Subject: steering servo for our model car range

We make radio gear and running parts for model cars, and we need a standard-size digital servo with metal gears to steer 1:10 cars. Drivers strip plastic gears, and our present servo wanders off centre. We plan 30,000 a year.

At 6 V it must give 0.98 N m at stall and turn 60 degrees in 0.15 s. The steering link pulls 20 mm from the axis, with up to a third of stall torque for long spells. We need 90 degrees each way from centre, end stops that survive full torque, and no more than 1.5 degrees of free play at the horn. The cars have a spring servo saver in the linkage for kerb knocks.

It drops into a 41 x 20.5 mm opening and is held through four 4.2 mm holes on 48 x 10 mm. The output axis is 10 mm from the middle of the opening, within 0.5 mm, at the end where the lead leaves. We have 30 mm below the mounting face, 18 mm above it, and 60 mm of length overall. Our horns have the 25-tooth, 5.9 mm spline and an M3 x 10 screw. Mass without the wires: 65 g at most.

The receiver gives 4.8 to 6 V and can spare 2.5 A. It sends 1 to 2 ms pulses every 20 ms through a three-way plug on 0.64 mm pins at 2.54 mm pitch. We need 130 mm of free lead. A jammed wheel must not burn the servo out. It will meet mud and splashed water, but not immersion. Leave a place on top for a label of at least 7 x 12 mm.

We run presses, machining centres, lathes, moulding machines, gear cutting and an electronics line. Outside firms cast, forge, sinter, extrude, mould metal and rubber, make springs, harden, plate and print. Our finest gear hob is module 0.3, and we can't grind or hone bores under 3 mm.

The designer's answer:

**1. What stall torque does inside a 20 mm wide box**

0.98 N m on a 20 mm horn is a link pull of 49 N. The lasting load is a third of that, just over 16 N. A 16 x 17 mm brushed motor fits the width. Its winding gives 8.64 mN m, 14,800 rpm and 2.45 A at stall on 6 V. About 2.3 A would pass the drive bridge, but the controller holds the motor to 2.15 A. That leaves 8.64 x 2.15 / 2.45 = 7.6 mN m, which also eases the load on the gears.

The speed sets the ratio: 14,800 rpm / 208 = 71 rpm, or 427 degrees a second. A winding for 13,700 rpm would reach 395 and take 60 / 395 = 0.152 s, even before friction. The torque is then 7.6 mN m x 208 x 0.62 = 0.98 N m, so the greased train must reach 62% efficiency. There is no margin, and friction counts everywhere.

**2. Four meshes folded onto three shaft lines**

Three meshes would be simpler. But if the last keeps a modest 2.67:1, the other two need 8.8:1 each. With 10-tooth pinions at module 0.3 that means wheels of 26 mm, in a 20.5 mm opening. Four meshes fit: 10:50, 11:49, 10:35 and 12:32.

Strung out in a row, their centres would span 9 + 9 + 9 + 11 = 38 mm before adding the motor's and the output gear's radii. So the train folds back. Gears 1 and 3 turn on one middle pin, and gear 2 turns above the motor. The three lines lie at x = -10.1, -1.1 and 9.9 mm, a span of 20 mm.

The motor stands upright. Lying across the case, its can, rear boss and shaft would take 17 + 1 + 4.2 = 22.2 mm.

**3. A second gear that wears the motor pinion's hood**

Gear 2 and the motor pinion share an axis. A moulded hood covers the pinion and carries a post with gear 2's pin. Gear 2 is a hat: its crown sits over the post, and its brim drops 4.2 mm below the post's top to meet pinion 1. A flat wheel on the post would miss that pinion.

**4. Teeth that grow toward the output**

| Mesh | Module | Tooth force at stall | Wheel |
|---|---|---|---|
| 1 | 0.3 | 7.6 / 1.5 = 5 N | brass, 1.0 mm |
| 2 | 0.3 | 34 / 1.65 = 21 N | 42CrMo4, 1.5 mm |
| 3 | 0.4 | 133 / 2 = 67 N | 16MnCr5, case-hardened, 2.2 mm |
| 4 | 0.5 | 413 / 3 = 138 N | 16MnCr5, case-hardened, 4 mm |

The motor pinion is brass; the other three are case-hardened 16MnCr5. Flank pressure in the last two meshes is estimated at 1,300 to 1,450 MPa, which is why their wheels are hardened too.

A hob cutting a pinion would run into the wheel beside it, so each compound gear is two pieces. The pinion's teeth are turned down to a stub, which is pressed into the wheel. Wheels 1 and 2 are soft enough to grip diameter and flanks. Wheel 3 is hard and could crack, so it grips a ground 6.4 mm diameter by only 0.02 mm, and its keys lie free between the teeth.

**5. An output shaft held inside and above its gear**

The last mesh pushes with 138 / cos 20° = 147 N. With the horn's pull levering the same way, the lower bearing takes about 140 N. A 6 x 10 x 3 mm ball bearing has a static rating of 215 N. A plain bush at friction 0.1 would lose 140 N x 3 mm x 0.1 = 42 mN m, 4% of a torque with no margin.

The lower bearing sits inside the gear, on a spigot of the deck, and so takes no height of its own. The upper one sits in the top case.

Gear, shaft, spline and stop pin are one metal injection moulding. The stop pin stands 5.6 mm from the axis and takes 0.98 / 0.0056 = 175 N against hollowed shoulders at 95 degrees each way.

**6. Measuring the horn, not the motor**

A potentiometer under the deck sits on the output axis, so gear backlash doesn't enter its reading. A geared sensor would add a mesh of its own. The track covers 220 degrees and the stops allow 190. An acetal coupler grips the shaft's flats with crush ribs. Four ribs hold the body from turning, and a spring clip presses it to the deck with about 30 N.

**7. A case that opens from both ends**

Gears go in from above; motor, potentiometer and board from below. So a middle case carries the deck between two covers. All three are PA6-GF30. In aluminium the case would weigh about 28 g where this one weighs 14, and the servo about 71 g, over the limit.

Four 2 x 28 mm screws run from the bottom cover into the top case, with 4.8 mm inside its bosses. Each seam has a groove with a 1 mm bead of silicone sealant. The moulded faces may stray by 0.24 mm; a 0.7 mm O-ring would be squeezed by only 0.2 mm, and no thicker cord passes the screws. The bead's section of 0.79 mm² fills the groove and such a gap, 0.95 x (0.5 + 0.24) = 0.70 mm². The sealant is a neutral, low-volatile grade, since acid would attack the board and silicone vapour the motor's brushes. The shaft and the screw heads have O-rings.

**8. Lead, board and a jammed wheel**

The three cores pass through a nitrile boot, are bonded there, rise in a slack arch and are soldered to the board. The board holds the controller, a four-transistor bridge, a current shunt and a fuse. With the 3 A cut-off alone, a sudden reversal could draw more than the receiver's 2.5 A. So the controller throttles the bridge to hold the motor to 2.15 A, which slows reversals a little. A stall is folded back to 0.76 A after 2 s, still 0.76 / 2.15 = 35% of stall torque, and anything above 3 A is switched off.

The cut-off can't stop a short in the bridge itself, which could start a fire. That is the task of the fuse, a slow 2 A one in the supply line.

**Making**

- Case pieces: injection moulded, parted at the seams or under the tabs, with drafted walls.
- Pinions: turned and hobbed. The steel ones are reamed to 2.03 mm before hardening, since the maker can't grind that bore, and the third one's stub is ground.
- Wheels: turned, broached and hobbed; wheel 3 is then case-hardened.
- Output gear: moulded, tapped, case-hardened below the shaft, ground on both bearing seats and nickel plated.
- Bushes: turned brass. Coupler: moulded. Boot: moulded rubber.
- Clip: stamped and bent. Label and foam pad: die cut. Board: FR4, etched and reflow soldered.
- Bought: motor, potentiometer, bearings, pins, thrust washer, screws, O-rings, sealant, fuse, lead and plug.

**Assembly**

1. Press the bushes, pinions and coupler into place, and push the tower pin into its post and the lower bearing into the output gear.
2. Fit the potentiometer and its clip, then bond in the motor. A peg in its face sets the terminals' polarity.
3. Thread, bond and solder the lead on the bench. Fit boot and board, and solder the motor and potentiometer pins from below.
4. From above, with grease: gear 1, middle pin, gear 2, thrust washer, output gear, gear 3, upper bearing, shaft ring.
5. Lay a bead of sealant in the upper groove and lower the top case.
6. Lay a bead in the bottom cover's groove and fit the cover, which a key allows one way only. Drive the screws before the sealant sets, wipe off what is squeezed out and apply the label. Fit the plug last, since it can't pass through the boot, and test.

For service, the four screws come out, a thin blade parts the sealant in both seams and the gears lift out. Closing the case takes new beads. The bonded motor stays with the middle case.

**Check against the brief**

- Stall torque 0.98 N m: to be tested; it needs the full 62% efficiency. With less, the 2.15 A limit must rise; the 2.3 A that the bridge would pass is enough for 58%.
- 60 degrees in 0.15 s: to be tested. The motor's rated speed gives 60 / 427 = 0.141 s, which leaves 6% of the speed for gear friction. From rest, running up the rotor adds about 0.01 s, a miss once friction counts; if the buyer times it so, the motor must be faster and the 2.15 A limit higher, since a faster winding gives less torque per ampere.
- Lasting third of stall: to be tested for heat, and for torque, since the folded-back 35% is barely above 33%; if it falls short, the 0.76 A must rise.
- Travel: met, 90 degrees each way with 5 to spare. Stops at full torque: to be tested.
- Free play under 1.5 degrees: estimated at 1.05; to be tested.
- Teeth that don't strip: not shown; root stress in all meshes and flank pressure in the first two are to be worked out.
- Holding centre: not shown; the potentiometer's drift and the controller's dead band are still to be calculated.
- Opening: met for the body, 40.5 x 20.2 mm in 41 x 20.5 mm. The rubber boot stands 7 mm out of the end and must be bent and tipped through first; to be tested in the car's plate.
- Holes: met, 4.2 mm on 48 x 10 mm. Spline: met, 25 teeth on 5.9 mm. Plug: met, 2.54 mm pitch for 0.64 mm pins. Output axis: met, 9.9 mm from the middle, for 10 within 0.5.
- Horn screw: open. The thread is 7 mm deep, so M3 x 10 clamps only a horn at least 3 mm thick under its head. The buyer must give that thickness; a thinner horn needs a deeper thread.
- Room: met, 27.3 of 30 mm below the mounting face, 15.9 of 18 mm above without the horn, 54.3 of 60 mm long over tab and boot.
- Mass: met by estimate, 57 of 65 g without the wires.
- Supply: met by the controller's limit, 2.15 A for the motor and 0.01 A for the controller itself, of 2.5 A; that the throttle is quick enough in a sudden reversal is to be tested. Pulse control and jammed wheel: to be tested.
- Free lead: met, about 150 mm for 130.
- Splash: to be tested. The sealant fills the 0.24 mm by which the seam faces may stray. Gear 1 turns 0.9 mm inside the upper groove, where the lips give way to it; that no squeezed-out sealant reaches it is to be tested too.
- Label: met; the shield-shaped recess is 8.9 mm long at its middle and 13 to 16 mm wide, and holds 7 x 12 mm.
- Making: met for the hob, with no module under 0.3; machine times for 30,000 a year have yet to be added up.

Trade-offs we accept: no slip clutch, since the car has a servo saver; no brake, so position is held only under power. Stub 3 must be ground to suit each lot of hardened wheels, because a tighter fit risks cracking them.

The fuse is chosen by its rating alone. It needs about 4 A to blow within seconds, and a receiver that holds to its 2.5 A won't give that: the board then needs an electronic switch ahead of the bridge. What the receiver gives into a short is to be asked of the buyer. Whether the fuse carries repeated stalls and blows on a short is to be tested before release; until then a short in the bridge remains a fire risk.

The model shows the board bare, without the fuse and its other small parts.

design.py (build123d, millimetres) builds the pieces and their assembly, and ends with product, the parts list, where each made piece names the folder of its shop programs. Its other words: bodies: what moves as one, the first standing still; joins: how the copies of a body hold; joints: a tree, each at 0 in the pose drawn; flexible: thin and springy; stops: copies that meet at the end of a range; couples: gears, screws, belts and cables; cables: drawn only; order: each copy with the way it comes from, and how far; show: about six seconds of the product at work; yearly: how many are made in a year; spec: the ratings, loads, sizes and flows of such a product; drives: what moves each axis; tools: tool points with their payload. Part 1 of 2:

FILE: design.py
"""Standard-size digital steering servo with metal gears: 0.98 N m and 0.15 s per 60 degrees at 6 V."""

import math

from build123d import *


# Case. z runs up from the bottom face; the output and the lead are at +x.
CASE_LENGTH, CASE_WIDTH = 40.5, 20.2  # at the lower seam; fits the standard 41 x 20.5 opening
END_RADIUS, CORNER_RADIUS = 55, 2
LOWER_SEAM, UPPER_SEAM, SEAM_BREAK = 3.2, 25, 0.15
DRAFT = 0.5
SCREW_X, SCREW_Y, SCREW_HEAD_D, SCREW_HEAD_H = 17.1, 7.4, 4, 1.6  # ISO 7045 pan head
SCREW_D, SCREW_LENGTH, SCREW_PITCH = 2, 28, 0.6
SCREW_CLEAR, SCREW_PILOT = 2.2, 1.7
SCREW_CORD, SCREW_GLAND_D, SCREW_GLAND_DEPTH = 0.5, 3.2, 0.4  # the O-ring under each head
LEAD_IN = 0.3

# Seams: a land, a seal groove and a locating lip, measured in from the outside
SEAL_LAND, GROOVE_WIDTH, GROOVE_DEPTH = 0.4, 0.95, 0.5  # a 1 mm bead of sealant fills the groove and a gap of up to 0.24 between the faces
SCREW_LAND = 0.4  # between the groove and a screw's hole; the case's draft takes half of it at the upper seam
LIP_PLAY, LIP_WIDTH, LIP_HEIGHT, LIP_BREAK, REBATE_HEIGHT = 0.05, 0.8, 0.6, 0.15, 1  # a locating fit: the skirts spring over a tight lip
LIP_OUTSIDE = SEAL_LAND + GROOVE_WIDTH
LIP_INSIDE = LIP_OUTSIDE + LIP_WIDTH
SKIRT = LIP_OUTSIDE - LIP_PLAY

# Shaft lines
OUTPUT_X = 9.9
LAST_CENTRES, FIRST_CENTRES = 11, 9
MIDDLE_X = OUTPUT_X - LAST_CENTRES
MOTOR_X = MIDDLE_X - FIRST_CENTRES

# Top case
TAB_Z, TAB_THICK, TAB_LENGTH, TAB_WIDTH, TAB_END_RADIUS, TAB_CORNER = 27.3, 2.5, 54, 18, 45, 1.6
TAB_TOP = TAB_Z + TAB_THICK
HOLE_PITCH_X, HOLE_PITCH_Y, HOLE_D = 48, 10, 4.2  # standard servo mounting pattern
RIB_ROOT, RIB_CREST, RIB_TOE, RIB_HEEL, RIB_HEIGHT = 1.2, 0.4, 26.5, 19, 2.9
ROOF_Z, ROOF_RADIUS, ROOF_CROWN_X, ROOF_EDGE, TOP_DRAFT = 35.1, 80, -2, 0.6, 1.5
NOSE_LEAN = 15  # the end wall over the tab at the motor end
LEAF_RADIUS, LEAF_Z = 8, 35.6
PLATEAU_RADIUS, PLATEAU_Z, WAIST_RADIUS, WAIST_X = 8.7, 36.7, 13, -4.5
RING_D, RING_Z, CAP_D, CAP_Z = 12.7, 38.2, 10.5, 38.8
STEP_DRAFT, STEP_EDGE, STEP_BLEND = 5, 0.3, 0.2
PAD_HEIGHT, PAD_DRAFT, PAD_EDGE = 2, 6, 0.5
PAD_PLAN = dict(front=-3.5, front_corner=(-3.8, 9.1), flank=(-10, 8.4), back_corner=(-16.1, 6.3), back=-16.9, radii=(1.2, 2.5))
LABEL_PLAN = dict(front=-4.6, front_corner=(-4.9, 8), flank=(-9, 7.5), back_corner=(-12.7, 6.6), back=-13.5, radii=(0.5, 1.5))
LABEL_THICK, LABEL_SINK, LABEL_PLAY = 0.2, 0.15, 0.1
TOP_WALL, ROOF_WALL, PAD_WALL, TOP_BOSS = SKIRT, 1.4, 1.5, 1.8
GEAR_ROOM_RADIUS, GEAR_ROOM_Z = 7.55, 34.2
CORING_RADII, CORING_ARC, CORING_TOP = (6.1, 7.3), 212, PLATEAU_Z - ROOF_WALL
STOP_RADIUS, STOP_THICK, STOP_Z, STOP_CRADLE, STOP_PLAY = 5.1, 3, 31.3, 0.6, 0.05  # each shoulder takes 175 N at stall

# Middle case
MIDDLE_WALL, COLUMN, CHANNEL_SLOT = 1.3, 2.2, 2.3
DECK_Z, DECK_THICK = 23.4, 1.4
DECK_UNDER = DECK_Z - DECK_THICK
POCKET_PLAY, POCKET_WALL, POCKET_DRAFT, SEAT_WIDTH = 0.1, 0.9, 0.75, 1
WHEEL_BAY = (4.5, 16)  # the rim and its lips give way to gear 1: length, width
HOOD_RADIUS, HOOD_BORE, HOOD_FLAT, HOOD_CEILING, HOOD_Z = 3.45, 4.5, 1.3, 25.6, 26.8
TOWER_RADIUS, TOWER_FLAT, TOWER_Z = 2.2, 1.5, 29.55
SPIGOT_SHOULDER_D, SPIGOT_PLAY, DECK_RIB_THICK, DECK_RIB_HEIGHT = 6.8, 0.01, 1, 1.4
LEDGE_PITCH, LEDGE_Y, LEDGE_ROOT = 7.2, 5.9, 1.3
CRADLE_HEIGHT, CRADLE_CRUSH = 2.8, 0.04  # the round noses of four ribs bite the potentiometer's sides, so that it can't turn
MOTOR_PEG_D, MOTOR_PEG_RADIUS, MOTOR_PEG_GRIP = 1.5, 5.5, 0.8  # in the one hole of the motor's face: it sets the terminals' angle and polarity
BOARD_PEG_D, BOARD_PEG_X, BOARD_PEG_Y, BOARD_PEG_LENGTH = 0.9, OUTPUT_X - LEDGE_PITCH / 2, 7.3, 1.1  # on two ledges, in notches of the board

# Bottom cover
NOTCH_Z, NOTCH_RADIUS, COVER_CHAMFER, COVER_DRAFT = 1.8, 2.2, 0.9, 1
COVER_FLOOR, NOTCH_WALL = 1.35, 0.9
KEY_LENGTH, KEY_THICK, KEY_HEIGHT = 4.5, 0.85, 2.6  # it enters between two ledges; turned round, it stands on the motor pocket's wall

# Gear train, 208:1. Each mesh is (module, pinion teeth, wheel teeth, profile shift, backlash)
MESH_1 = (0.3, 10, 50, 0.45, 0.08)
MESH_2 = (0.3, 11, 49, 0.5, 0.06)
MESH_3 = (0.4, 10, 35, 0.4, 0.04)
MESH_4 = (0.5, 12, 32, 0.4, 0.04)
PRESSURE_ANGLE, TOOTH_BREAK, BORE_BREAK = 20, 0.15, 0.1
ROOT_BLEND = 0.35  # in modules
PIN_D, MIDDLE_PIN_LENGTH, TOWER_PIN_LENGTH, TOWER_GRIP = 2, 13.8, 7.8, 2.2  # both pins are shut in between the floors of their sockets
PIN_BORE = 2.03  # a running fit in the pinions once their wheels are pressed on; reamed before hardening: too small to grind or hone
PIN_SOCKET = PIN_D  # in the bushes and the tower: a push fit on the pins' minus tolerance
BUSH_D, BUSH_LENGTH, BUSH_BOSS_D, BUSH_PRESS, BUSH_PROUD, BUSH_LEAD = 3.5, 2, 6, 0.03, 0.2, 0.15  # a knurl on the bush bites 0.2 deeper; drawn plain
PINION_1_LENGTH, PINION_2_LENGTH, PINION_3_LENGTH, END_FLOAT = 3.2, 3.8, 6.3, 0.25
THRUST_WASHER, WASHER_FLOAT = (2.1, 3.5, 0.2), 0.1  # between gears 1 and 3: bore, outside, thickness; so much of their end float lies under it
WHEEL_1_WIDTH, WHEEL_2_WIDTH, WHEEL_3_WIDTH = 1, 1.5, 2.2
# Each pinion's teeth are turned down to a spline: (its diameter, the pilot hole for the wheel's broach, interference)
STUB_1, STUB_2, STUB_3 = (3.6, 2.8, 0.04), (4.3, 3.3, 0.03), (6.4, 5.6, 0.02)  # stub 3 is ground to suit each lot of hardened wheels: 0.01 to 0.03 tight, never more
FLANK_PRESS, STUB_PROUD = 0.02, 0.1
WHEEL_KEY, WHEEL_KEY_BLEND = 0.46, 0.2  # wheel 3 is hard and can't give: it grips the stub's diameter alone, and has narrow keys with round roots
HAT_D, HAT_BORE, HAT_HEIGHT, HAT_CROWN = 9.8, 7.8, 5.5, 1.2
MOTOR_PINION_Z, MOTOR_PINION_LENGTH, MOTOR_PINION_BORE = 22.6, 2.6, 1.45
GEAR_1_Z = DECK_Z + 2 * BUSH_PROUD
WASHER_Z = GEAR_1_Z + PINION_1_LENGTH + WASHER_FLOAT
GEAR_3_Z = WASHER_Z + THRUST_WASHER[2]
TOP_BUSHES = ((MIDDLE_X, GEAR_3_Z + PINION_3_LENGTH + END_FLOAT - WASHER_FLOAT), (MOTOR_X, TOWER_Z + PINION_2_LENGTH + END_FLOAT))  # x, and z of the face
TOP_BOSS_Z = TOP_BUSHES[0][1] + BUSH_PROUD

# Output gear and shaft
SPLINE_TEETH, SPLINE_D, SPLINE_ROOT, SPLINE_LAND = 25, 5.9, 5.35, 0.16  # standard 25-tooth servo spline
SPLINE_Z, SHAFT_TOP = 39, 43.2
HORN_THREAD, HORN_THREAD_DEPTH, HORN_DRILL, HORN_DRILL_DEPTH = 3, 7, 2.5, 8.5  # for an M3 x 10 horn screw
OUTPUT_Z, HUB_D, HUB_HEIGHT, OUTPUT_WIDTH = 25.4, 13.8, 1.4, 4
OUTPUT_TOP = OUTPUT_Z + HUB_HEIGHT + OUTPUT_WIDTH
COLLAR_D, COLLAR_Z = 6.8, 33.9  # the upper bearing stands on it
BEARING = (6, 10, 3)  # MR106ZZ, above and below: bore, outside, width; the lower one takes 140 N at stall, of a static rating of 215
RACE, RING_RELIEF, BEARING_FLOAT = 0.5, 0.2, 0.15
NICKEL = 0.003  # a side
JOURNAL_D, RECESS_D = BEARING[0] - 0.01, BEARING[1] + 2 * NICKEL  # as ground: once plated, the rings push on and in without interference
SEAT_PRESS, SEAT_TOP = 0.01, COLLAR_Z + BEARING[2] + BEARING_FLOAT
SHAFT_CORD, GLAND_D, GLAND_HEIGHT, SHAFT_HOLE = 0.8, 7.4, 1, 6.3  # squeezed by 12%
SEAL_CONE = 0.9  # the spline's grooves run out on a 20 degree cone, which leads the bearing and the O-ring onto the journal
STOP_PIN_D, STOP_PIN_HEIGHT, STOP_PIN_RADIUS, STOP_PIN_BLEND = 2, 2.3, 5.6, 0.4  # moulded with the gear
TRAVEL, OVERTRAVEL = 90, 5  # each way from centre
COUPLER_LENGTH, COUPLER_WIDTH, COUPLER_HEIGHT, COUPLER_PRESS = 6.6, 4, 1.5, 0.08
COUPLER_SLOT, CRUSH_RIB_D, CRUSH_RIB_PITCH, CRUSH = (1.9, 3.4), 0.8, 1.6, 0.08
COUPLER_Z = OUTPUT_Z + BEARING[2] + RING_RELIEF

# Motor and potentiometer
MOTOR_D, MOTOR_LENGTH, MOTOR_Z, MOTOR_BOSS_D, MOTOR_BOSS_H = 16, 17, 21, 5.4, 1
MOTOR_SHAFT_D, MOTOR_SHAFT_LENGTH, TERMINAL_D, TERMINAL_PITCH, TERMINAL_LENGTH = 1.5, 4.2, 1, 11, 1.7
POT_SIZE, POT_HEIGHT, POT_BUSH_D, POT_BUSH_H, POT_PLAY = 11, 4.5, 4, 2.5, 0.1
POT_SHAFT_D, POT_FLATS, POT_SHAFT_TOP, POT_FLAT_LENGTH = 3, 1.6, 29.9, 1.8
POT_PIN_PITCH, POT_PIN_Y, POT_PIN_END, POT_PIN_SIZE = 2, 6.2, 2.1, (0.6, 0.4)  # its pins reach through the board
POT_SCREW_X, POT_SCREW_Y, POT_SCREW_LENGTH, POT_BOSS_D = OUTPUT_X - 7.8, 3, 5, 4.4

# Spring clip that presses the middle of the potentiometer to the deck, with about 30 N
CLIP_THICK, CLIP_WIDTH, CLIP_CORNER, CLIP_HEEL, CLIP_ROOT = 0.4, 10.4, 0.8, 2.2, 2.4  # heel and root are measured from the screws
CLIP_ARM, CLIP_TIP, CLIP_ANGLE, CLIP_RADIUS = 5.2, 1.2, 10, 2
CLIP_NOSE = CLIP_ARM * math.sin(math.radians(CLIP_ANGLE)) + (2 * CLIP_RADIUS + CLIP_THICK) * (1 - math.cos(math.radians(CLIP_ANGLE)))
CLIP_PRELOAD = 0.3  # the nose is drawn so far into the potentiometer
POT_BOSS_Z = DECK_UNDER - POT_HEIGHT + CLIP_PRELOAD - CLIP_NOSE

# Board and pad
BOARD_Z, BOARD_THICK, BOARD_INSET, BOARD_END_X, BOARD_CORNER = 2.7, 0.8, 2.35, 17.3, 3.4
BOARD_TOP = BOARD_Z + BOARD_THICK
BOARD_BOSS_HOLE, BOARD_NOTCH, TERMINAL_HOLE, POT_PIN_HOLE, LEAD_HOLE, LEAD_HOLE_PITCH = 5.6, 1, 1.3, 1, 1, 2
FOAM_LENGTH, FOAM_WIDTH, FOAM_THICK, FOAM_X = 8, 8, 2, 11.5  # clear of the lead's solder joints

# Lead
LEAD_Z, CORE_D, CORE_PITCH = 4.6, 1.3, 1.35
CORE_HOLE, CORE_WEB, FUNNEL_DEPTH, FUNNEL_FLARE = 1.2, 0.6, 1, 0.3  # the boot's way follows the ribbon's three cores and seals on them
BOOT_LENGTH, BOOT_ROOT, BOOT_CORNER, BOOT_EDGE = 7, (6.6, 3.6), 1.25, 0.4  # width, height
BOOT_TIP = (5.3, 2.6)  # it ends in the least wall that fills, not in a feather edge
RELIEF_NECK, RELIEF_FLANGE, RELIEF_GAP, FLANGE_THICK = (6, 2.9), (8, 3.9), MIDDLE_WALL, 1.2  # the flange bears on the wall
NECK_CORNER, RELIEF_SQUEEZE = 0.9, 0.3  # the round corners lead the neck into its notch, which clamps it on the cores
FLANGE_X = CASE_LENGTH / 2 - RELIEF_GAP - FLANGE_THICK
SLACK_RADIUS = 3 * CORE_D  # inside, the lead rises in a slack arch and comes down through the board
LEAD_HOLE_X = FLANGE_X - 3 * SLACK_RADIUS
PLUG_SIZE, PLUG_PITCH, CONTACT_SIZE, CONTACT_LENGTH, PLUG_PIN = (14, 7.9, 2.7), 2.54, 1.7, 11, 0.64  # receiver plug
LOOP_X, LOOP_RADIUS, LOOP_BACK_X, PLUG_X = 64, 10, 36, 60

BASE = (Align.CENTER, Align.CENTER, Align.MIN)
HANG = (Align.CENTER, Align.CENTER, Align.MAX)
SCREW_PLACES = [(i * SCREW_X, j * SCREW_Y) for i in (-1, 1) for j in (-1, 1)]
POT_SCREW_PLACES = [(POT_SCREW_X, j * POT_SCREW_Y) for j in (-1, 1)]


def level(z):
    return Plane.XY.offset(z)


def drafted(height, angle=DRAFT):
    return height * math.tan(math.radians(angle))


TOP_INSET = drafted(UPPER_SEAM - LOWER_SEAM)


def turned(outline):
    """A solid of revolution about z through (diameter, z) points."""
    with BuildPart() as solid:
        with BuildSketch(Plane.XZ):
            Polygon(*[(d / 2, z) for d, z in outline], align=None)
        revolve(axis=Axis.Z)
    return solid.part


def socket(d, mouth, floor):
    """A blind round hole with a lead-in at its mouth."""
    way = math.copysign(1, floor - mouth)
    return turned([(0, mouth), (d + 2 * LEAD_IN, mouth), (d, mouth + way * LEAD_IN), (d, floor), (0, floor)])


def peg(d, root, end):
    """A round peg with a lead-in at its end."""
    way, lead = math.copysign(1, end - root), min(LEAD_IN, d / 5)
    return turned([(0, root), (d, root), (d, end - way * lead), (d - 2 * lead, end), (0, end)])


# ---------------------------------------------------------------- outlines of the case


def arched_plan(z, left, right, width, radius, corner):
    """Straight sides between two arched ends, with round corners."""
    y = width / 2
    sag = radius - math.sqrt(radius**2 - y**2)
    with BuildSketch(level(z)) as plan:
        with BuildLine():
            ThreePointArc((right - sag, -y), (right, 0), (right - sag, y))
            Line((right - sag, y), (left + sag, y))
            ThreePointArc((left + sag, y), (left, 0), (left + sag, -y))
            Line((left + sag, -y), (right - sag, -y))
        make_face()
        fillet(plan.vertices(), corner)
    return plan.sketch


def case_plan(inset, z, nose=0.0):
    """The outline of the case at height z; nose draws the motor end in."""
    end = CASE_LENGTH / 2 - inset
    return arched_plan(z, nose - end, end, CASE_WIDTH - 2 * inset, END_RADIUS - inset, max(CORNER_RADIUS - inset, 0.3) + nose / 2)


def corner_blocks(radius, z):
    """The four corners, each out to that radius round its screw."""
    with BuildSketch(level(z)) as plan:
        with GridLocations(2 * (SCREW_X - radius) + 10, 2 * (SCREW_Y - radius) + 10, 2, 2):
            RectangleRounded(10, 10, radius)
    return plan.sketch


def band(outer, inner, z):
    return case_plan(outer, z) - case_plan(inner, z)


def seal_groove(inset, z):
    """The groove in a seam, and the sealant that fills it; it narrows where it passes the screws."""
    with BuildPart() as groove:
        extrude(band(inset + SEAL_LAND, inset + LIP_OUTSIDE, z), -GROOVE_DEPTH)
        with Locations(*[(x, y, z) for x, y in SCREW_PLACES]):
            Cylinder(SCREW_CLEAR / 2 + SCREW_LAND - inset, GROOVE_DEPTH, align=HANG, mode=Mode.SUBTRACT)
    return groove.part


def lips(inset, z):
    """The locating lips of a seam, between the screw corners, with lead-ins."""
    with BuildPart() as lip:
        extrude(band(inset + LIP_OUTSIDE, inset + LIP_INSIDE, z), LIP_HEIGHT)
        chamfer(lip.edges().group_by(Axis.Z)[-1], LIP_BREAK)
        extrude(corner_blocks(COLUMN + LIP_PLAY, z), LIP_HEIGHT, mode=Mode.SUBTRACT)
    return lip.part


def shield(z, front, front_corner, flank, back_corner, back, radii, inset=0.0):
    """The shield-shaped outline of the label and of its pad."""
    flip = lambda point: (point[0], -point[1])
    with BuildSketch(level(z)) as plan:
        with BuildLine():
            ThreePointArc(flip(front_corner), (front, 0), front_corner)
            ThreePointArc(front_corner, flank, back_corner)
            ThreePointArc(back_corner, (back, 0), flip(back_corner))
            ThreePointArc(flip(back_corner), flip(flank), flip(front_corner))
        make_face()
        fillet(plan.vertices().sort_by(Axis.X)[-2:], radii[0])
        fillet(plan.vertices().filter_by(lambda v: abs(v.X - back_corner[0]) < 0.01), radii[1])
        if inset:
            offset(amount=-inset)
    return plan.sketch


# ---------------------------------------------------------------- top case


def roof_height(x, lift=0.0):
    return ROOF_Z - ROOF_RADIUS + math.sqrt((ROOF_RADIUS + lift) ** 2 - min(x - ROOF_CROWN_X, 0) ** 2)


def sky(lift=0.0):
    """Side view of all that lies above the roof line, raised by lift."""
    end = TAB_LENGTH / 2
    with BuildSketch(Plane.XZ) as side:
        with BuildLine():
            ThreePointArc(*[(x, roof_height(x, lift)) for x in (-end, -end / 2, ROOF_CROWN_X)])
            Polyline((ROOF_CROWN_X, ROOF_Z + lift), (end, ROOF_Z + lift), (end, SHAFT_TOP), (-end, SHAFT_TOP), (-end, roof_height(-end, lift)))
        make_face()
    return side.sketch


def upper_edges(part, above):
    """The edges round the faces that look up, above a height."""
    faces = [face for face in part.faces() if face.normal_at().Z > 0.9 and face.center().Z > above]
    edges = [edge for face in faces for edge in face.edges()]
    return [edge for edge in edges if sum(edge.is_same(other) for other in edges) == 1]


def label_seat():
    """The flat floor of the label's recess: a chord of the pad's arch."""
    back, front = (Vector(x, 0, roof_height(x, PAD_HEIGHT) - LABEL_SINK) for x in (LABEL_PLAN["back"], LABEL_PLAN["front"]))
    along = (front - back).normalized()
    return Plane(front - along * LABEL_PLAN["front"], x_dir=along, z_dir=along.cross(Vector(0, 1, 0)))


def gear_housing():
    """The outside of the top case's walls under the arched roof."""
    inset = lambda z: TOP_INSET + drafted(max(z - TAB_Z, 0), TOP_DRAFT)
    with BuildPart() as housing:
        loft([case_plan(inset(z), z, drafted(max(z - TAB_TOP, 0), NOSE_LEAN)) for z in (UPPER_SEAM, TAB_Z, TAB_TOP, LEAF_Z)], ruled=True)
        extrude(sky(), CASE_WIDTH, both=True, mode=Mode.SUBTRACT)
        fillet(upper_edges(housing.part, TAB_TOP), ROOF_EDGE)
        chamfer(housing.edges().group_by(Axis.Z)[0], SEAM_BREAK)
    return housing.part


def tabs():
    with BuildPart() as plate:
        extrude(arched_plan(TAB_Z, -TAB_LENGTH / 2, TAB_LENGTH / 2, TAB_WIDTH, TAB_END_RADIUS, TAB_CORNER), TAB_THICK, taper=TOP_DRAFT)
        fillet(plate.edges().group_by(Axis.Z)[-1], STEP_EDGE)
        with Locations(level(TAB_Z)), GridLocations(HOLE_PITCH_X, HOLE_PITCH_Y, 2, 2):
            Cone(HOLE_D / 2, HOLE_D / 2 + drafted(TAB_THICK), TAB_THICK, align=BASE, mode=Mode.SUBTRACT)
        for side in (1, -1):
            for x, height in ((RIB_HEEL, RIB_HEIGHT), (RIB_TOE, 0)):
                with BuildSketch(Plane.YZ.offset(side * x)):
                    Polygon((-RIB_ROOT / 2, TAB_TOP - 0.5), (RIB_ROOT / 2, TAB_TOP - 0.5), (RIB_CREST / 2, TAB_TOP + height), (-RIB_CREST / 2, TAB_TOP + height), align=None)
            loft()
    return plate.part


def plateau():
    """The keyhole-shaped step from the output to the label pad."""
    reach = PLATEAU_RADIUS + WAIST_RADIUS
    waist_y = math.sqrt(reach**2 - (OUTPUT_X - WAIST_X) ** 2)
    touch = (OUTPUT_X + (WAIST_X - OUTPUT_X) * PLATEAU_RADIUS / reach, waist_y * PLATEAU_RADIUS / reach)
    neck = waist_y - WAIST_RADIUS
    with BuildPart() as step:
        with BuildSketch(level(ROOF_Z - 0.5)):
            with BuildLine():
                ThreePointArc((touch[0], -touch[1]), (OUTPUT_X + PLATEAU_RADIUS, 0), touch)
                RadiusArc(touch, (WAIST_X, neck), WAIST_RADIUS)
                Line((WAIST_X, neck), (WAIST_X, -neck))
                RadiusArc((WAIST_X, -neck), (touch[0], -touch[1]), WAIST_RADIUS)
            make_face()
        extrude(amount=PLATEAU_Z - ROOF_Z + 0.5, taper=STEP_DRAFT)
        fillet(step.edges().group_by(Axis.Z)[-1].sort_by(Axis.X)[1:], STEP_EDGE)
    return step.part


def round_step(x, d, foot, top):
    """A drafted disc with a round edge, d across where it stands on the level below."""
    with BuildPart() as step:
        with Locations((x, 0, foot - 1)):
            Cone(d / 2 + drafted(1, STEP_DRAFT), d / 2 - drafted(top - foot, STEP_DRAFT), top - foot + 1, align=BASE)
        fillet(step.edges().group_by(Axis.Z)[-1], STEP_EDGE)
    return step.part


def label_pad():
    foot = roof_height(PAD_PLAN["back"]) - 0.3
    with BuildPart() as pad:
        loft([shield(foot, **PAD_PLAN), shield(RING_Z, **PAD_PLAN, inset=drafted(RING_Z - foot, PAD_DRAFT))])
        extrude(sky(PAD_HEIGHT), CASE_WIDTH, both=True, mode=Mode.SUBTRACT)
        fillet(upper_edges(pad.part, foot + 1), PAD_EDGE)
    return pad.part


def gear_room():
    """The hollow of the top case, with its bosses and stops left standing"""
    inset = lambda z: TOP_INSET + TOP_WALL + drafted(z - UPPER_SEAM)
    ceiling = ROOF_Z - ROOF_WALL
    with BuildPart() as pad_room:
        extrude(shield(TAB_TOP + 2, **PAD_PLAN, inset=PAD_WALL), PLATEAU_Z - TAB_TOP - 2, taper=2 * DRAFT)
        extrude(sky(PAD_HEIGHT - PAD_WALL), CASE_WIDTH, both=True, mode=Mode.SUBTRACT)
    with BuildPart() as room:
        loft([case_plan(inset(z), z, drafted(max(z - TAB_TOP, 0), NOSE_LEAN)) for z in (UPPER_SEAM, TAB_TOP, ROOF_Z)], ruled=True)
        extrude(sky(-ROOF_WALL), CASE_WIDTH, both=True, mode=Mode.SUBTRACT)
        extrude(corner_blocks(TOP_BOSS, ROOF_Z), UPPER_SEAM - ROOF_Z, taper=DRAFT, mode=Mode.SUBTRACT)
        add(pad_room.part)
        with Locations((MIDDLE_X, 0, GEAR_ROOM_Z)):
            Cylinder(GEAR_ROOM_RADIUS, ROOF_WALL, align=HANG)
        with BuildSketch(level(ceiling - 0.5)):  # coring round the bearing seat
            with BuildLine():
                CenterArc((OUTPUT_X, 0), sum(CORING_RADII) / 2, -CORING_ARC / 2, CORING_ARC)
            trace(line_width=CORING_RADII[1] - CORING_RADII[0])
        extrude(amount=CORING_TOP - ceiling + 0.5, dir=(0, 0, 1))
        with Locations((MIDDLE_X, 0, TOP_BOSS_Z), (MOTOR_X, 0, TOP_BOSS_Z)):
            Cylinder(BUSH_BOSS_D / 2, BUSH_LENGTH + 1, align=BASE, mode=Mode.SUBTRACT)
        for side in (1, -1):  # the shoulders that the stop pin meets, hollowed to cradle it
            with BuildSketch(Plane(Location((OUTPUT_X, 0, STOP_Z), (0, 0, side * (TRAVEL + OVERTRAVEL))))):
                with Locations((STOP_RADIUS, side * (STOP_PIN_D + STOP_THICK - STOP_CRADLE) / 2)):
                    Rectangle(5, STOP_THICK + STOP_CRADLE, align=(Align.MIN, Align.CENTER))
                with Locations((STOP_PIN_RADIUS, -side * STOP_PLAY)):
                    Circle(STOP_PIN_D / 2 + STOP_PLAY, mode=Mode.SUBTRACT)
            extrude(amount=CORING_TOP - STOP_Z, mode=Mode.SUBTRACT)
    return room.part


def make_top_case():
    seat, gland_top, ceiling = BEARING[1] - SEAT_PRESS, SEAT_TOP + GLAND_HEIGHT, ROOF_Z - ROOF_WALL
    with BuildPart() as case:
        add(gear_housing())
        add(label_pad())
        fillet(case.edges(Select.NEW), STEP_BLEND)
        add(round_step(MIDDLE_X, 2 * LEAF_RADIUS, ROOF_Z, LEAF_Z))
        for step in (plateau(), round_step(OUTPUT_X, RING_D, PLATEAU_Z, RING_Z), round_step(OUTPUT_X, CAP_D, RING_Z, CAP_Z)):
            add(step)
            fillet(case.edges(Select.NEW), STEP_BLEND)
        add(tabs())
        extrude(label_seat() * shield(0, **LABEL_PLAN, inset=-LABEL_PLAY), 1, dir=(0, 0, 1), mode=Mode.SUBTRACT)
        add(gear_room(), mode=Mode.SUBTRACT)
        with Locations((OUTPUT_X, 0)):  # bearing seat and O-ring gland, each with a lead-in, and the shaft hole
            add(turned([(0, ceiling), (seat + 2 * LEAD_IN, ceiling), (seat, ceiling + LEAD_IN), (seat, SEAT_TOP), (GLAND_D + 2 * drafted(LEAD_IN, 30), SEAT_TOP),
                        (GLAND_D, SEAT_TOP + LEAD_IN), (GLAND_D, gland_top), (SHAFT_HOLE, gland_top), (SHAFT_HOLE, CAP_Z), (0, CAP_Z)]), mode=Mode.SUBTRACT)
        for x, z in TOP_BUSHES:
            with Locations((x, 0)):
                add(socket(BUSH_D - BUSH_PRESS, TOP_BOSS_Z, z + BUSH_LENGTH), mode=Mode.SUBTRACT)
        for x, y in SCREW_PLACES:  # each boss is cored up to the roof's wall
            with Locations((x, y)):
                add(socket(SCREW_PILOT, UPPER_SEAM, roof_height(x) - ROOF_WALL - LEAD_IN), mode=Mode.SUBTRACT)
    return case.part


def make_label():
    with BuildPart() as label:
        extrude(shield(0, **LABEL_PLAN), LABEL_THICK)
    return label.part


# ---------------------------------------------------------------- middle case and bottom cover


def middle_block():
    with BuildPart() as block:
        extrude(case_plan(0, LOWER_SEAM), UPPER_SEAM - LOWER_SEAM, taper=DRAFT)
    return block.part


def hood_room():
    """The way of the motor pinion through the deck and into its hood, which is open toward gear 1"""
    with BuildPart() as room:
        with Locations((MOTOR_X, 0, MOTOR_Z)):
            Cylinder(HOOD_BORE / 2, HOOD_CEILING - MOTOR_Z, align=BASE)
            Box(TOWER_FLAT, HOOD_BORE, HOOD_CEILING - MOTOR_Z, align=(Align.MIN, Align.CENTER, Align.MIN))
        with Locations((MOTOR_X + TOWER_FLAT, 0, DECK_Z)):
            Box(HOOD_BORE, HOOD_BORE, HOOD_Z - DECK_Z, align=(Align.MIN, Align.CENTER, Align.MIN), mode=Mode.SUBTRACT)
    return room.part


def tower():
    """The hood over the motor pinion, with the post that carries gear 2; both are flat toward gear 1"""
    with BuildPart() as post:
        for radius, flat, foot, top in ((HOOD_RADIUS, HOOD_FLAT, DECK_Z, HOOD_Z), (TOWER_RADIUS, TOWER_FLAT, HOOD_CEILING, TOWER_Z)):
            with Locations((MOTOR_X, 0, foot)):
                Cone(radius, radius - drafted(top - foot, 2), top - foot, align=BASE)
            if top == HOOD_Z:
                fillet(post.edges().group_by(Axis.Z)[-1], STEP_EDGE)
            with BuildSketch(Plane.XZ):
                x = MOTOR_X + flat
                Polygon((x, DECK_Z), (MIDDLE_X, DECK_Z), (MIDDLE_X, TOWER_Z), (x - drafted(TOWER_Z - HOOD_Z), TOWER_Z), (x, HOOD_Z), align=None)
            extrude(amount=HOOD_RADIUS, both=True, mode=Mode.SUBTRACT)
    return post.part


def bearing_spigot():
    """It carries the lower bearing's inner ring; its shoulder is flat where gear 1 passes"""
    spigot, top = BEARING[0] - SPIGOT_PLAY, OUTPUT_Z + BEARING[2] - 0.1
    with BuildPart() as boss:
        add(turned([(0, DECK_Z), (SPIGOT_SHOULDER_D + 2 * STEP_BLEND, DECK_Z), (SPIGOT_SHOULDER_D, DECK_Z + STEP_BLEND), (SPIGOT_SHOULDER_D, OUTPUT_Z), (0, OUTPUT_Z)]))
        with Locations((-BEARING[0] / 2 - 0.02, 0, DECK_Z)):
            Box(1, SPIGOT_SHOULDER_D, OUTPUT_Z - DECK_Z, align=(Align.MAX, Align.CENTER, Align.MIN), mode=Mode.SUBTRACT)
        add(peg(spigot, OUTPUT_Z, top))
        with Locations((0, 0, DECK_Z)), PolarLocations(SPIGOT_SHOULDER_D / 2 - 0.5, 3, -90, 270):
            Box(5.5, DECK_RIB_THICK, DECK_RIB_HEIGHT, align=(Align.MIN, Align.CENTER, Align.MIN))
    return boss.part


def cradle():
    """Four ribs with round noses and lead-ins, which grip the potentiometer's sides"""
    nose = POT_SIZE / 2 - CRADLE_CRUSH + DECK_RIB_THICK / 2
    with BuildPart() as ribs:
        with BuildSketch(level(DECK_UNDER)), GridLocations(LEDGE_PITCH, 2 * nose + 1, 2, 2):
            SlotCenterToCenter(1, DECK_RIB_THICK, rotation=90)
        extrude(amount=-CRADLE_HEIGHT)
        chamfer(ribs.edges().group_by(Axis.Z)[0], LEAD_IN)
    return ribs.part


def round_topped(width, height, corner, x):
    """The section of the strain relief's neck, and of its notch; it stands on z = 0."""
    with BuildSketch(Plane.YZ.offset(x)) as section:
        Rectangle(width, height, align=(Align.CENTER, Align.MIN))
        fillet(section.vertices().group_by(Axis.Y)[-1], corner)
    return section.sketch


def electronics_bay():
    """The room under the deck, beside the motor pocket"""
    with BuildPart() as bay:
        with BuildSketch(level(LOWER_SEAM)) as plan:
            add(case_plan(MIDDLE_WALL, 0) - corner_blocks(COLUMN, 0))
            with Locations((MOTOR_X, 0)):
                Circle(MOTOR_D / 2 + POCKET_PLAY + drafted(MOTOR_LENGTH, POCKET_DRAFT) + POCKET_WALL, mode=Mode.SUBTRACT)
                Rectangle(CASE_LENGTH, CASE_LENGTH, align=(Align.MAX, Align.CENTER), mode=Mode.SUBTRACT)
            fillet(plan.vertices().group_by(Axis.X)[0], 0.8)
        extrude(amount=DECK_UNDER - LOWER_SEAM, taper=DRAFT)
    return bay.part


def make_middle_case():
    pocket, spigot_top = MOTOR_D / 2 + POCKET_PLAY, OUTPUT_Z + BEARING[2] - 0.1
    with BuildPart() as case:
        add(middle_block())
        chamfer(case.edges().group_by(Axis.Z)[0], SEAM_BREAK)
        # gear side: tray, seal groove, lips, tower, bush boss and bearing spigot
        extrude(case_plan(TOP_INSET + LIP_INSIDE, DECK_Z) - corner_blocks(COLUMN + LIP_PLAY, DECK_Z), UPPER_SEAM - DECK_Z, mode=Mode.SUBTRACT)
        add(seal_groove(TOP_INSET, UPPER_SEAM), mode=Mode.SUBTRACT)
        add(lips(TOP_INSET, UPPER_SEAM))
        with Locations((MIDDLE_X, 0, UPPER_SEAM)):
            Box(*WHEEL_BAY, UPPER_SEAM - DECK_Z, align=HANG, mode=Mode.SUBTRACT)
            Box(WHEEL_BAY[0], CASE_WIDTH, LIP_HEIGHT, align=BASE, mode=Mode.SUBTRACT)
        add(tower())
        with Locations((MIDDLE_X, 0, DECK_Z)):
            Cylinder(BUSH_BOSS_D / 2, BUSH_PROUD, align=BASE)
        with Locations((OUTPUT_X, 0)):
            add(bearing_spigot())
        # underside: motor pocket with its seat and peg, the bay, and the rebate for the cover's lips
        with Locations((MOTOR_X, 0, MOTOR_Z)):
            Cone(pocket + drafted(MOTOR_Z - LOWER_SEAM, POCKET_DRAFT), pocket, MOTOR_Z - LOWER_SEAM, align=HANG, mode=Mode.SUBTRACT)
        with BuildSketch(level(MOTOR_Z)), Locations((MOTOR_X, 0)):
            Circle(pocket - SEAT_WIDTH)
            Circle(MOTOR_BOSS_D / 2 + SEAT_WIDTH, mode=Mode.SUBTRACT)
        extrude(amount=DECK_UNDER - MOTOR_Z, mode=Mode.SUBTRACT)
        with Locations((MOTOR_X - MOTOR_PEG_RADIUS, 0)):
            add(peg(MOTOR_PEG_D, DECK_UNDER, MOTOR_Z - MOTOR_PEG_GRIP))
        add(electronics_bay(), mode=Mode.SUBTRACT)
        extrude(case_plan(SKIRT, LOWER_SEAM) - corner_blocks(COLUMN, LOWER_SEAM), REBATE_HEIGHT, mode=Mode.SUBTRACT)
        with Locations((MIDDLE_X, 0, MOTOR_Z)):
            Cylinder(BUSH_BOSS_D / 2, DECK_UNDER - MOTOR_Z, align=BASE)
        # ledges and pegs for the board, cradle and screw bosses for the potentiometer
        with BuildSketch(level(DECK_UNDER)), Locations((OUTPUT_X, 0)), GridLocations(LEDGE_PITCH, 2 * LEDGE_Y + 3.2, 2, 2):
            Rectangle(LEDGE_ROOT, 3.2)
        extrude(amount=BOARD_TOP - DECK_UNDER, taper=DRAFT)
        extrude(band(SKIRT, LIP_INSIDE + LIP_PLAY, LOWER_SEAM) - corner_blocks(COLUMN, LOWER_SEAM), REBATE_HEIGHT, mode=Mode.SUBTRACT)
        with Locations((BOARD_PEG_X, 0)), GridLocations(0, 2 * BOARD_PEG_Y, 1, 2):
            add(peg(BOARD_PEG_D, BOARD_TOP, BOARD_TOP - BOARD_PEG_LENGTH))
        with Locations((OUTPUT_X, 0)):
            add(cradle())
        with BuildSketch(level(DECK_UNDER)), Locations(*POT_SCREW_PLACES):
            Circle(POT_BOSS_D / 2)
        extrude(amount=POT_BOSS_Z - DECK_UNDER, taper=DRAFT)
        # holes
        add(hood_room(), mode=Mode.SUBTRACT)
        with Locations((MOTOR_X, 0)):
            add(socket(MOTOR_BOSS_D, MOTOR_Z, MOTOR_Z + MOTOR_BOSS_H + 0.1), mode=Mode.SUBTRACT)  # a push fit, which centres the pinion
            add(turned([(0, TOWER_Z), (PIN_D + 0.2, TOWER_Z), (PIN_SOCKET, TOWER_Z - LEAD_IN), (PIN_SOCKET, TOWER_Z - TOWER_GRIP), (0, TOWER_Z - TOWER_GRIP)]), mode=Mode.SUBTRACT)
        with Locations((MIDDLE_X, 0)):
            add(socket(BUSH_D - BUSH_PRESS, DECK_Z + BUSH_PROUD, GEAR_1_Z - BUSH_LENGTH), mode=Mode.SUBTRACT)
        with Locations((OUTPUT_X, 0)):
            add(socket(POT_BUSH_D + POT_PLAY, DECK_UNDER, DECK_UNDER + POT_BUSH_H + 0.1), mode=Mode.SUBTRACT)
        with Locations((OUTPUT_X, 0, spigot_top)):
            Cone(POT_SHAFT_D / 2 + 0.15, POT_SHAFT_D / 2 + 0.1, spigot_top - DECK_UNDER, align=HANG, mode=Mode.SUBTRACT)
        with Locations(*POT_SCREW_PLACES):
            add(socket(SCREW_PILOT, POT_BOSS_Z, DECK_Z), mode=Mode.SUBTRACT)
        for x, y in SCREW_PLACES:  # screw channels, open toward the inside
            with Locations((x, y, LOWER_SEAM)):
                Cone(SCREW_CLEAR / 2 + TOP_INSET, SCREW_CLEAR / 2, UPPER_SEAM - LOWER_SEAM, align=BASE, mode=Mode.SUBTRACT)
            with BuildSketch(level(LOWER_SEAM)), Locations(Location((x, y), math.degrees(math.atan2(-y, (MOTOR_X if x < 0 else OUTPUT_X) - x)))):
                Rectangle(COLUMN + 1, CHANNEL_SLOT, align=(Align.MIN, Align.CENTER))
            extrude(amount=MOTOR_Z - 1 - LOWER_SEAM, taper=DRAFT, mode=Mode.SUBTRACT)
        notch = round_topped(*(size - RELIEF_SQUEEZE for size in (*RELIEF_NECK, NECK_CORNER)), CASE_LENGTH / 2)  # for the strain relief
        extrude(Pos(0, 0, LOWER_SEAM) * notch, LIP_INSIDE, both=True, mode=Mode.SUBTRACT)
    return case.part


def make_bottom_cover():
    with BuildPart() as cover:
        extrude(case_plan(0, LOWER_SEAM), -LOWER_SEAM, taper=COVER_DRAFT)
        chamfer(cover.edges().group_by(Axis.Z)[0], COVER_CHAMFER)
        extrude(corner_blocks(NOTCH_RADIUS, 0), NOTCH_Z, taper=COVER_DRAFT, mode=Mode.SUBTRACT)
        # tray, seal groove, lips, key and the glands under the screw heads
        extrude(case_plan(LIP_INSIDE, COVER_FLOOR) - corner_blocks(NOTCH_RADIUS + NOTCH_WALL, COVER_FLOOR), LOWER_SEAM - COVER_FLOOR, mode=Mode.SUBTRACT)
        add(seal_groove(0, LOWER_SEAM), mode=Mode.SUBTRACT)
        add(lips(0, LOWER_SEAM))
        with Locations((CASE_LENGTH / 2, 0, LOWER_SEAM)):
            Box(6, 2 * SCREW_Y, LIP_HEIGHT, align=BASE, mode=Mode.SUBTRACT)
        with Locations((OUTPUT_X, LIP_OUTSIDE + LIP_PLAY - CASE_WIDTH / 2, COVER_FLOOR)):
            Box(KEY_LENGTH, KEY_THICK, LOWER_SEAM + KEY_HEIGHT - COVER_FLOOR, align=(Align.CENTER, Align.MIN, Align.MIN))
        chamfer(cover.edges().group_by(Axis.Z)[-1], LIP_BREAK)
        with Locations(*[(x, y, NOTCH_Z) for x, y in SCREW_PLACES]):
            Cylinder(SCREW_CLEAR / 2, LOWER_SEAM - NOTCH_Z, align=BASE, mode=Mode.SUBTRACT)
            Cylinder(SCREW_GLAND_D / 2, SCREW_GLAND_DEPTH, align=BASE, mode=Mode.SUBTRACT)
    return cover.part


def lead_slot(beyond=0.0):
    """The way of the three cores, with a funnel in the flange from which they are threaded."""
    mouth = -RELIEF_GAP - FLANGE_THICK
    with BuildPart() as slot:
        with BuildSketch(Plane.YZ.offset(mouth - beyond)):
            Rectangle(2 * CORE_PITCH, CORE_WEB)
            with GridLocations(CORE_PITCH, 0, 3, 1):
                Circle(CORE_HOLE / 2)
        extrude(amount=BOOT_LENGTH - mouth + 2 * beyond)
        for x, flare in ((mouth - beyond - 1, FUNNEL_FLARE), (mouth, FUNNEL_FLARE), (mouth + FUNNEL_DEPTH, (CORE_WEB - CORE_HOLE) / 2 - 0.05)):
            with BuildSketch(Plane.YZ.offset(x)):
                SlotCenterToCenter(2 * CORE_PITCH, CORE_HOLE + 2 * flare)
        loft(ruled=True)
    return slot.part


def make_strain_relief():
    """Its origin is on the lead's axis, in the end wall's outer face."""
    with BuildPart() as relief:
        for x, size in ((0, BOOT_ROOT), (BOOT_LENGTH, BOOT_TIP)):
            with BuildSketch(Plane.YZ.offset(x)):
                RectangleRounded(*size, BOOT_CORNER)
        loft()
        fillet(relief.edges().group_by(Axis.X)[-1], BOOT_EDGE)
        extrude(Pos(0, 0, LOWER_SEAM - LEAD_Z) * round_topped(*RELIEF_NECK, NECK_CORNER, 0), -RELIEF_GAP)
        with Locations((-RELIEF_GAP, 0, LOWER_SEAM - LEAD_Z)):
            Box(FLANGE_THICK, *RELIEF_FLANGE, align=(Align.MAX, Align.CENTER, Align.MIN))
        add(lead_slot(), mode=Mode.SUBTRACT)
    return relief.part


# ---------------------------------------------------------------- gears


def pinion_of(mesh):
    return dict(module=mesh[0], teeth=mesh[1], shift=mesh[3], pressure_angle=PRESSURE_ANGLE, backlash=0)


def wheel_of(mesh):
    return dict(module=mesh[0], teeth=mesh[2], shift=-mesh[3], pressure_angle=PRESSURE_ANGLE, backlash=mesh[4])


def outside(gear):
    return gear["module"] * (gear["teeth"] + 2 + 2 * gear["shift"])


def toothed(module, teeth, shift, pressure_angle, backlash):
    """Involute teeth, the first on +x. They run a little past the blank, which gives the tips."""
    angle, pitch = math.radians(pressure_angle), module * teeth / 2
    base, root, tip = pitch * math.cos(angle), pitch + module * (shift - 1.25), pitch + module * (shift + 1.05)
    involute = lambda a: math.tan(a) - a
    half = lambda r: (module * (math.pi / 2 + 2 * shift * math.tan(angle)) - backlash) / (2 * pitch) + involute(angle) - involute(math.acos(min(base / r, 1)))
    point = lambda r, a: (r * math.cos(a), r * math.sin(a))
    blend, step = ROOT_BLEND * module, 2 * math.pi / teeth
    start, foot = max(base, root + blend), half(root + blend) + 0.8 * blend / root
    edges = []
    for k in range(teeth):
        for side in (-1, 1):
            flank = lambda r: point(r, k * step + side * half(r))
            edges.append(Edge.make_three_point_arc(flank(start), flank((start + tip) / 2), flank(tip)))
            if start > root + blend:
                edges.append(Edge.make_line(flank(root + blend), flank(start)))
            edges.append(Edge.make_three_point_arc(flank(root + blend), point(root + 0.3 * blend, k * step + side * (foot - 0.5 * blend / root)), point(root, k * step + side * foot)))
        edges.append(Edge.make_three_point_arc(*[point(tip, k * step + side * half(tip)) for side in (-1, 0, 1)]))
        edges.append(Edge.make_three_point_arc(*[point(root, a) for a in (k * step + foot, (k + 0.5) * step, (k + 1) * step - foot)]))
    return Face(Wire(edges))


def splined_hole(pinion, stub):
    """The hole in a wheel that takes its pinion's turned-down teeth."""
    with BuildSketch() as hole:
        add(toothed(**{**pinion, "backlash": FLANK_PRESS}))
        Circle((stub[0] - stub[2]) / 2, mode=Mode.INTERSECT)
    return hole.sketch


def keyed_hole(pinion, stub):
    """The hole in a hardened wheel: a bore for the stub's diameter, with a key in each gap between its teeth."""
    bore = (stub[0] - stub[2]) / 2
    with BuildSketch() as hole:
        Circle(bore)
        with PolarLocations(bore, pinion["teeth"], 180 / pinion["teeth"]):
            Rectangle(bore, WHEEL_KEY, mode=Mode.SUBTRACT)
        Circle(stub[1] / 2)
        fillet(hole.vertices().filter_by(lambda v: abs(math.hypot(v.X, v.Y) - bore) < 0.01 and abs(v.Y) > 0.01), WHEEL_KEY_BLEND)
    return hole.sketch


def pinion(gear, length, bore, stub=None, stub_length=0.0):
    """A pinion on z = 0; the stub, if it has one, is its lower end."""
    d, c, b = outside(gear), TOOTH_BREAK, BORE_BREAK
    foot = [(stub[0] - 2 * c, 0), (stub[0], c), (stub[0], stub_length), (d, stub_length)] if stub else [(d - 2 * c, 0), (d, c)]
    with BuildPart() as piece:
        add(turned([(bore, 0), *foot, (d, length - c), (d - 2 * c, length), (bore + 2 * b, length), (bore, length - b)]))
        extrude(toothed(**gear), length, dir=(0, 0, 1), mode=Mode.INTERSECT)
    return piece.part


def wheel(gear, width, mate, stub, hat=(), hole=splined_hole):
    d, c = outside(gear), TOOTH_BREAK
    with BuildPart() as piece:
        add(turned([*(hat[1] if hat else [(0, 0)]), (d - 2 * c, 0), (d, c), (d, width - c), (d - 2 * c, width), *(hat[0] if hat else [(0, width)])]))
        extrude(toothed(**gear), HAT_HEIGHT, dir=(0, 0, 1), mode=Mode.INTERSECT)
        extrude(hole(mate, stub), HAT_HEIGHT, dir=(0, 0, 1), mode=Mode.SUBTRACT)
    return piece.part


def make_motor_pinion():
    return pinion(pinion_of(MESH_1), MOTOR_PINION_LENGTH, MOTOR_PINION_BORE)


def make_wheel_1():
    return wheel(wheel_of(MESH_1), WHEEL_1_WIDTH, pinion_of(MESH_2), STUB_1)


def make_pinion_1():
    return pinion(pinion_of(MESH_2), PINION_1_LENGTH, PIN_BORE, STUB_1, WHEEL_1_WIDTH + STUB_PROUD)


def make_wheel_2():
    """Hat-shaped: its crown sits on the tower and its brim carries the teeth."""
    c, under = TOOTH_BREAK, HAT_HEIGHT - HAT_CROWN
    crown = [(HAT_D, WHEEL_2_WIDTH), (HAT_D, HAT_HEIGHT - c), (HAT_D - 2 * c, HAT_HEIGHT), (0, HAT_HEIGHT)]
    hollow = [(0, under), (HAT_BORE, under), (HAT_BORE, c), (HAT_BORE + 2 * c, 0)]
    return wheel(wheel_of(MESH_2), WHEEL_2_WIDTH, pinion_of(MESH_3), STUB_2, (crown, hollow))


def make_pinion_2():
    return pinion(pinion_of(MESH_3), PINION_2_LENGTH, PIN_BORE, STUB_2, HAT_CROWN + STUB_PROUD)


def make_wheel_3():
    return wheel(wheel_of(MESH_3), WHEEL_3_WIDTH, pinion_of(MESH_4), STUB_3, hole=keyed_hole)


def make_pinion_3():
    return pinion(pinion_of(MESH_4), PINION_3_LENGTH, PIN_BORE, STUB_3, WHEEL_3_WIDTH + STUB_PROUD)


def spline():
    """The serrated end of the output shaft, parallel over its length, at its height above the hub's underside."""
    pitch, foot, top = 360 / SPLINE_TEETH, SPLINE_Z - SEAL_CONE - OUTPUT_Z, SHAFT_TOP - OUTPUT_Z
    land = math.degrees(SPLINE_LAND / SPLINE_D)
    tooth = ((SPLINE_ROOT, land - pitch / 2), (SPLINE_D, -land), (SPLINE_D, land), (SPLINE_ROOT, pitch / 2 - land))
    with BuildPart() as end:
        with BuildSketch(level(foot)):
            Polygon(*[Vector(d / 2, 0).rotate(Axis.Z, k * pitch + turn) for k in range(SPLINE_TEETH) for d, turn in tooth], align=None)
        extrude(amount=top - foot)
        add(turned([(0, foot), (SPLINE_D + 1, foot), (SPLINE_D + 1, top - LEAD_IN - 0.5), (SPLINE_D - 2 * LEAD_IN, top), (0, top)]), mode=Mode.INTERSECT)
    return end.part


def coupler_pocket():
    with BuildPart() as pocket:
        with BuildSketch(level(COUPLER_Z - OUTPUT_Z)):
            SlotOverall(COUPLER_LENGTH, COUPLER_WIDTH, rotation=90)
        extrude(amount=COUPLER_HEIGHT)
    return pocket.part

def output_moulding(stock=0.0):
    """Wheel, stop pin and splined shaft in one piece, with stock a side on its two bearing seats; z = 0 is the underside of its hub."""
    d, c, z = outside(wheel_of(MESH_4)), TOOTH_BREAK, lambda height: height - OUTPUT_Z
    recess, relief, journal = RECESS_D - 2 * stock, BEARING[1] - 2 * RACE, JOURNAL_D + 2 * stock
    top, cone = z(SHAFT_TOP), z(SPLINE_Z) - SEAL_CONE * (journal - SPLINE_ROOT) / (JOURNAL_D - SPLINE_ROOT)
    with BuildPart() as gear:
        add(turned([(0, z(COUPLER_Z)), (relief, z(COUPLER_Z)), (relief, BEARING[2]), (recess, BEARING[2]), (recess, LEAD_IN + stock), (RECESS_D + 2 * LEAD_IN, 0),
                    (HUB_D - 2 * c, 0), (HUB_D, c), (HUB_D, HUB_HEIGHT), (d, HUB_HEIGHT), (d, z(OUTPUT_TOP) - c), (d - 2 * c, z(OUTPUT_TOP)),
                    (COLLAR_D + 2 * STOP_PIN_BLEND, z(OUTPUT_TOP)), (COLLAR_D + 2 * drafted(COLLAR_Z - OUTPUT_TOP), z(OUTPUT_TOP) + STOP_PIN_BLEND), (COLLAR_D, z(COLLAR_Z)),
                    (journal, z(COLLAR_Z)), (journal, cone), (SPLINE_ROOT - 0.02, z(SPLINE_Z)), (0, z(SPLINE_Z))]))
        extrude(toothed(**wheel_of(MESH_4)), top, dir=(0, 0, 1), mode=Mode.INTERSECT)
        with Locations((STOP_PIN_RADIUS, 0)):
            add(peg(STOP_PIN_D, z(OUTPUT_TOP), z(OUTPUT_TOP) + STOP_PIN_HEIGHT))
        fillet(gear.edges().filter_by(GeomType.CIRCLE).filter_by(lambda edge: abs(edge.radius - STOP_PIN_D / 2) < 0.01).sort_by(Axis.Z)[0], STOP_PIN_BLEND)
        add(spline())
        add(turned([(0, top), (HORN_THREAD + 2 * LEAD_IN, top), (HORN_DRILL, top - LEAD_IN - (HORN_THREAD - HORN_DRILL) / 2),
                    (HORN_DRILL, top - HORN_DRILL_DEPTH), (0, top - HORN_DRILL_DEPTH - drafted(HORN_DRILL / 2, 31))]), mode=Mode.SUBTRACT)
        add(coupler_pocket(), mode=Mode.SUBTRACT)
    return gear.part


def make_output_gear():
    with BuildPart() as gear:
        add(output_moulding())
        with Locations((0, 0, SHAFT_TOP - OUTPUT_Z)):
            Cylinder(HORN_THREAD / 2, HORN_THREAD_DEPTH, align=HANG, mode=Mode.SUBTRACT)
    return gear.part


def make_pin_bush():
    """Its lower end goes in first."""
    with BuildPart() as bush:
        add(turned([(PIN_SOCKET, 0), (BUSH_D - 2 * LEAD_IN, 0), (BUSH_D, LEAD_IN), (BUSH_D, BUSH_LENGTH - BORE_BREAK), (BUSH_D - 2 * BORE_BREAK, BUSH_LENGTH),
                    (PIN_SOCKET + 2 * BUSH_LEAD, BUSH_LENGTH), (PIN_SOCKET, BUSH_LENGTH - BUSH_LEAD)]))
    return bush.part


def make_coupler():
    with BuildPart() as coupler:
        with BuildSketch():
            SlotOverall(COUPLER_LENGTH + COUPLER_PRESS, COUPLER_WIDTH + COUPLER_PRESS, rotation=90)
        extrude(amount=COUPLER_HEIGHT)
        chamfer(coupler.edges().group_by(Axis.Z)[-1], LEAD_IN)
        with BuildSketch():
            Rectangle(*COUPLER_SLOT)
        extrude(amount=COUPLER_HEIGHT, mode=Mode.SUBTRACT)
        chamfer(coupler.faces().sort_by(Axis.Z)[0].inner_wires()[0].edges(), LEAD_IN)
        with GridLocations(POT_FLATS - CRUSH + CRUSH_RIB_D, CRUSH_RIB_PITCH, 2, 2):  # four ribs grip the shaft's flats without play
            add(turned([(0, 0), (CRUSH_RIB_D - LEAD_IN, 0), (CRUSH_RIB_D, LEAD_IN), (CRUSH_RIB_D, COUPLER_HEIGHT), (0, COUPLER_HEIGHT)]))
    return coupler.part


def make_potentiometer_clip():
    """Its origin is midway between the screws, on the face that bears on the bosses; the arm rises to a round nose."""
    with BuildPart() as clip:
        with BuildSketch(Plane.XZ):
            with BuildLine():
                edge = Line((-CLIP_HEEL, -CLIP_THICK / 2), (CLIP_ROOT, -CLIP_THICK / 2))
                for turn, length in ((CLIP_ANGLE, CLIP_ARM), (-2 * CLIP_ANGLE, CLIP_TIP)):
                    bend = JernArc(edge @ 1, edge % 1, CLIP_RADIUS + CLIP_THICK / 2, turn)
                    edge = Line(bend @ 1, bend @ 1 + (bend % 1) * length)
            trace(line_width=CLIP_THICK)
        extrude(amount=CLIP_WIDTH / 2, both=True)
        across = clip.edges().filter_by(lambda e: abs(e.length - CLIP_THICK) < 0.01).filter_by(GeomType.LINE).sort_by(Axis.X)
        fillet(across[:2] + across[-2:], CLIP_CORNER)
        with GridLocations(0, 2 * POT_SCREW_Y, 1, 2):
            Hole(SCREW_CLEAR / 2)
    return clip.part


# ---------------------------------------------------------------- board and pad


def board_outline():
    with BuildSketch() as plan:
        add(case_plan(BOARD_INSET, 0) - corner_blocks(BOARD_CORNER, 0))
        with Locations((BOARD_END_X, 0)):
            Rectangle(5, CASE_WIDTH, align=(Align.MIN, Align.CENTER), mode=Mode.SUBTRACT)
        with Locations((BOARD_PEG_X, 0)), GridLocations(0, 2 * BOARD_PEG_Y + 2, 1, 2):
            SlotCenterToCenter(2, BOARD_NOTCH, rotation=90, mode=Mode.SUBTRACT)
    return plan.sketch


def make_board():
    with BuildPart() as board:
        extrude(board_outline(), BOARD_THICK, dir=(0, 0, 1))
        with Locations((MOTOR_X, 0)):
            Hole(BOARD_BOSS_HOLE / 2)
            with GridLocations(0, TERMINAL_PITCH, 1, 2):
                Hole(TERMINAL_HOLE / 2)
        with Locations((OUTPUT_X, POT_PIN_Y)), GridLocations(POT_PIN_PITCH, 0, 3, 1):
            Hole(POT_PIN_HOLE / 2)
        with Locations((LEAD_HOLE_X, 0)), GridLocations(0, LEAD_HOLE_PITCH, 1, 3):
            Hole(LEAD_HOLE / 2)
    return board.part


def make_foam_pad():
    with BuildPart() as pad:
        with BuildSketch():
            RectangleRounded(FOAM_LENGTH, FOAM_WIDTH, 1)
        extrude(amount=FOAM_THICK)
    return pad.part


# ---------------------------------------------------------------- bought parts


def make_motor():
    """Can, magnets and end cap; z = 0 is its front face."""
    back, bore = -MOTOR_LENGTH, MOTOR_SHAFT_D + 0.04
    with BuildPart() as motor:
        add(turned([(bore, MOTOR_BOSS_H), (MOTOR_BOSS_D - 0.4, MOTOR_BOSS_H), (MOTOR_BOSS_D, MOTOR_BOSS_H - 0.2), (MOTOR_BOSS_D, 0), (MOTOR_D - 0.8, 0), (MOTOR_D, -0.4),
                    (MOTOR_D, back), (MOTOR_BOSS_D, back), (MOTOR_BOSS_D, back - MOTOR_BOSS_H), (0, back - MOTOR_BOSS_H), (0, back - 0.3), (bore, back - 0.3), (bore, back + 1.5),
                    (MOTOR_D - 1.4, back + 1.5), (MOTOR_D - 1.4, back + 5), (MOTOR_D - 5, back + 5), (MOTOR_D - 5, -2), (MOTOR_D - 1.4, -2), (MOTOR_D - 1.4, -0.7), (bore, -0.7)]))
        with Locations((0, 0, back)), GridLocations(0, TERMINAL_PITCH, 1, 2):
            add(peg(TERMINAL_D, 0, -TERMINAL_LENGTH))
        with Locations((-MOTOR_PEG_RADIUS, 0)):
            Cylinder(MOTOR_PEG_D / 2 + 0.05, 1, align=HANG, mode=Mode.SUBTRACT)
    return motor.part
